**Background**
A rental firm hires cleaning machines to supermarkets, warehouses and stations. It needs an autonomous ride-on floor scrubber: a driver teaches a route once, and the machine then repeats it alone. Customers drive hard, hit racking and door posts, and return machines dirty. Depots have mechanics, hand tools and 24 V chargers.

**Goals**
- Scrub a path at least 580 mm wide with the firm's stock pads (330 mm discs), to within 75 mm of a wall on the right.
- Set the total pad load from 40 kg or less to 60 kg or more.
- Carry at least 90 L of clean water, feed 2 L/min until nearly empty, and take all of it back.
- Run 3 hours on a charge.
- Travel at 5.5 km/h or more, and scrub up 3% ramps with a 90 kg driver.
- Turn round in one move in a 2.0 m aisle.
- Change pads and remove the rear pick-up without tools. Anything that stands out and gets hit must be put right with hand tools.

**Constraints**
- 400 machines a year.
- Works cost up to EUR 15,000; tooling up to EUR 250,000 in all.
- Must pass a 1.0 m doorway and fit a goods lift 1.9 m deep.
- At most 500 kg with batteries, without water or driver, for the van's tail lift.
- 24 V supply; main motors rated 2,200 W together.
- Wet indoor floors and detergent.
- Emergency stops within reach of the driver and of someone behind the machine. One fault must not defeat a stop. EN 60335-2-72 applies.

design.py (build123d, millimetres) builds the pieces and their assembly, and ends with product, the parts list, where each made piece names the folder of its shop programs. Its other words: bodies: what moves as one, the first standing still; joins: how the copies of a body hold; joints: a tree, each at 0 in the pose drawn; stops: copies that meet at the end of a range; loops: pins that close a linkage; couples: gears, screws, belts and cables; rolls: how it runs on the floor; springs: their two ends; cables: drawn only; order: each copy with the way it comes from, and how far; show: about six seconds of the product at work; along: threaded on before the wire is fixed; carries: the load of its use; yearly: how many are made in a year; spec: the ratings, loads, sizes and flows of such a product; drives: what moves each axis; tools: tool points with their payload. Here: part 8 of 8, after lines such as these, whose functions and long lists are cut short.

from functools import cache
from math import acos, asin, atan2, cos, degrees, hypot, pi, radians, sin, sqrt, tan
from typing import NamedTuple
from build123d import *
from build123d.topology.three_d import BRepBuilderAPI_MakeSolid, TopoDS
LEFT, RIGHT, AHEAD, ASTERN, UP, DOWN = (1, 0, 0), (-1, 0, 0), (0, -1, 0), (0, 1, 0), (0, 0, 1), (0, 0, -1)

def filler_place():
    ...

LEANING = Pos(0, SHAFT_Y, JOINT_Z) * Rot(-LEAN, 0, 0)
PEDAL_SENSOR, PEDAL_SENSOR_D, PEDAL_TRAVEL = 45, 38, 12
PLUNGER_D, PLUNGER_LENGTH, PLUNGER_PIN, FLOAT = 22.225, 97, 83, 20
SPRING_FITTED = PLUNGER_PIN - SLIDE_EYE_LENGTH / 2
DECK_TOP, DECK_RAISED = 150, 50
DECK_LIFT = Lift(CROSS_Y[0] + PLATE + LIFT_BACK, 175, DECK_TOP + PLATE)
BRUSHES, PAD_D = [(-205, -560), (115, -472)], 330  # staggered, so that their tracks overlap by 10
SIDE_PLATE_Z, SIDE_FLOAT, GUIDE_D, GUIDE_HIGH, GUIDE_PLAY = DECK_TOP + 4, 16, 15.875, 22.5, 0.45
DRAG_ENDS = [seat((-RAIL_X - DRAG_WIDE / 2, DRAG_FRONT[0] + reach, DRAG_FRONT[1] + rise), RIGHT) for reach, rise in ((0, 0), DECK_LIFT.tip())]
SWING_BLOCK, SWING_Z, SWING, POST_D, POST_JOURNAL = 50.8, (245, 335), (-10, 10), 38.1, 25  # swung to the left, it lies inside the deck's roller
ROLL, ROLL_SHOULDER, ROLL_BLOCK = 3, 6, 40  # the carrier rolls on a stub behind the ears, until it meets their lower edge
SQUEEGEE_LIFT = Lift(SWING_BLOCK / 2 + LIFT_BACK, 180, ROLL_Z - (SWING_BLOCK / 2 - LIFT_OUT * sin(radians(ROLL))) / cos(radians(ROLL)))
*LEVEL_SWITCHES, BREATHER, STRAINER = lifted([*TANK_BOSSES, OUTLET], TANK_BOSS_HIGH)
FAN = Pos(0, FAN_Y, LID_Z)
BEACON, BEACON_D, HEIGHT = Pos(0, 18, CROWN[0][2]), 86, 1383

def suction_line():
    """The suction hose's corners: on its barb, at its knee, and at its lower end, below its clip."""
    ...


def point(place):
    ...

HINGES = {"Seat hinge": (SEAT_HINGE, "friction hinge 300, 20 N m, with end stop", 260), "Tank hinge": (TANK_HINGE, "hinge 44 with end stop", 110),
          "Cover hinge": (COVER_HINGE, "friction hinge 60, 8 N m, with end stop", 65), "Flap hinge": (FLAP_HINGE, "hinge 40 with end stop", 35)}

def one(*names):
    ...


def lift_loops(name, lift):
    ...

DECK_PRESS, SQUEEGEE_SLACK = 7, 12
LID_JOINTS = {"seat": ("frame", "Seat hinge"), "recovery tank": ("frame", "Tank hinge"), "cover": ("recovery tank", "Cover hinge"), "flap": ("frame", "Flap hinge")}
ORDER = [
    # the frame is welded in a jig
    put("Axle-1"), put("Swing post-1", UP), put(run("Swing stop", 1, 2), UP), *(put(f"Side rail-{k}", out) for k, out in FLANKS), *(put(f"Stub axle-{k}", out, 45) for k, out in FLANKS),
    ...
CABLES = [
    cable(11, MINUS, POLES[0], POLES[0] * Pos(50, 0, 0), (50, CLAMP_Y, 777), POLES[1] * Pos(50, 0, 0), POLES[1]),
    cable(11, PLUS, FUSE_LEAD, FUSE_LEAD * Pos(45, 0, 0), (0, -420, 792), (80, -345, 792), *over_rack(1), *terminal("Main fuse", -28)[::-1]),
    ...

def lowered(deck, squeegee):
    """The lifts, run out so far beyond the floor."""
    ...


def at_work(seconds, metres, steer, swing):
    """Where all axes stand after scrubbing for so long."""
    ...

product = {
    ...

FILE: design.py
    "stops": [{"joint": "squeegee swing", "at": end, "between": ["Hanger-2", f"Swing stop-{k}"]} for k, end in enumerate(SWING, 1)]
    + [{"joint": "squeegee roll", "at": end, "between": ["Carrier-1", "Ears-2"]} for end in (-ROLL, ROLL)]
    + [{"joint": f"{name} float", "at": end, "between": [f"Link pin-{5 * k}", f"Plunger-{k}"]} for k, name in ((1, "deck"), (2, "squeegee")) for end in (0, FLOAT)]
    + [{"joint": f"{side} side float", "at": end, "between": pair} for k, side in ((1, "left"), (3, "right"))
       for end, pair in ((0, [f"Adjuster-{k}", "Deck plate-1"]), (SIDE_FLOAT, [f"Guide bush-{k}", f"Knob washer-{k}"]))]
    + [{"joint": name, "at": end, "between": [f"Pedal stop-{k}", f"Pedal bolt-{k}"]} for k, name in ((1, "accelerator"), (2, "brake")) for end in (-PEDAL_TRAVEL, 0)]
    # the recovery tank, tipped back past its hinges, hangs on its stay cord just before their lugs land
    + [{"joint": body, "at": HINGES[name][0].opens, "between": one({"recovery tank": "Clean tank", "cover": "Recovery tank"}.get(body, name), name + " leaf")} for body, (_, name) in LID_JOINTS.items()],
    "loops": [{"between": ["joint cross", "hand wheel"], "at": point(LEANING * Pos(0, 15, 0)), "axis": point(Plane(LEANING).y_dir)}, *lift_loops("deck", DECK_LIFT), *lift_loops("squeegee", SQUEEGEE_LIFT),
              {"between": ["drag link", "deck"], "type": "ball", "at": point(DRAG_ENDS[1]), "axis": list(LEFT)}],
    "couples": [{"follows": "lower shaft", "drive": "steering", "between": one("Small sprocket", "Large sprocket"), "belt": "Chain-1"}],
    "springs": [{"copy": "Deck spring-1", "from": ["deck rod", point(DECK_LIFT.strut(PLUNGER_PIN))], "to": ["deck eye", point(DECK_LIFT.strut(PLUNGER_PIN - SPRING_FITTED))]}],
    "rolls": {"along": list(AHEAD), "wheels": [["traction", "Drive tyre-1"], ["left wheel", "Rear tyre-1"], ["right wheel", "Rear tyre-2"]], "driven_by": "traction"},
    # At the king pin the steering motor's torque is 4 times its own; it acts through the universal joint and the chain.
    "drives": [{"joint": "traction", "by": one("Wheel unit", "Drive tyre"), "rated": 53, "peak": 140, "speed": 828, "brake": True},
               {"joint": "steering", "by": one("Steering motor", "Steering quill"), "rated": 55, "peak": 130, "speed": 120},
               *({"joint": f"{name} lift", "by": [f"Actuator-{k}", f"Actuator rod-{k}"], "rated": 2000, "peak": 2400, "speed": 7, "brake": True} for k, name in ((1, "deck"), (2, "squeegee"))),
               *({"joint": f"{side} brush", "by": [f"Brush motor-{k}", f"Brush spindle-{k}"], "rated": 15, "peak": 35, "speed": 1590} for k, side in ((1, "right"), (2, "left"))),
               {"joint": "vacuum", "by": one("Vacuum motor", "Impeller"), "rated": 0.2, "peak": 0.5, "speed": 90000}],
    "tools": [{"on": f"Pad-{k}", "at": [x, y, DECK_RAISED], "payload_kg": 0} for k, (x, y) in enumerate(BRUSHES, 1)]  # the pads press down, and lift nothing
    + [{"on": "Seat-1", "at": [0, -400, 925], "payload_kg": 90}],
    "carries": [{"on": ["Seat-1"], "newtons": 900}, {"on": ["Clean tank-1"], "newtons": 1100}],
    "cables": CABLES, "order": ORDER,
    "show": [{"light": True, "seconds": 0.3}, {"move": lowered(0, 0), "seconds": 1}, {"move": lowered(DECK_PRESS, SQUEEGEE_SLACK), "seconds": 0.4},
             {"move": at_work(1, 0.4, 0, 0), "seconds": 1, "steady": True},
             {"move": at_work(2, 0.6, 50, -6), "seconds": 1}, {"move": at_work(3.4, 0.9, -50, 9), "seconds": 1.4}, {"move": at_work(4.2, 1.1, 0, 0), "seconds": 0.8},
             {"move": lowered(0, 0), "seconds": 0.3}, {"move": dict.fromkeys(lowered(0, 0), 0), "seconds": 0.8}],
    "spec": {"size": [860, 1691, HEIGHT], "grams": 400000, "volts": 24, "watts": 2200, "run_hours": 2.3,
             "flows": [{"of": "water", "bar": 0.03, "in": point(filler_place() * Pos(0, 0, 15)), "out": point(STRAINER * Pos(0, 45, 36)), "bore": 7},
                       {"of": "air", "bar": 0.15, "in": point(suction_line()[-1] + (0, 0, 5)), "out": point(FAN * Pos(0, 0, 5)), "bore": 7}]}}
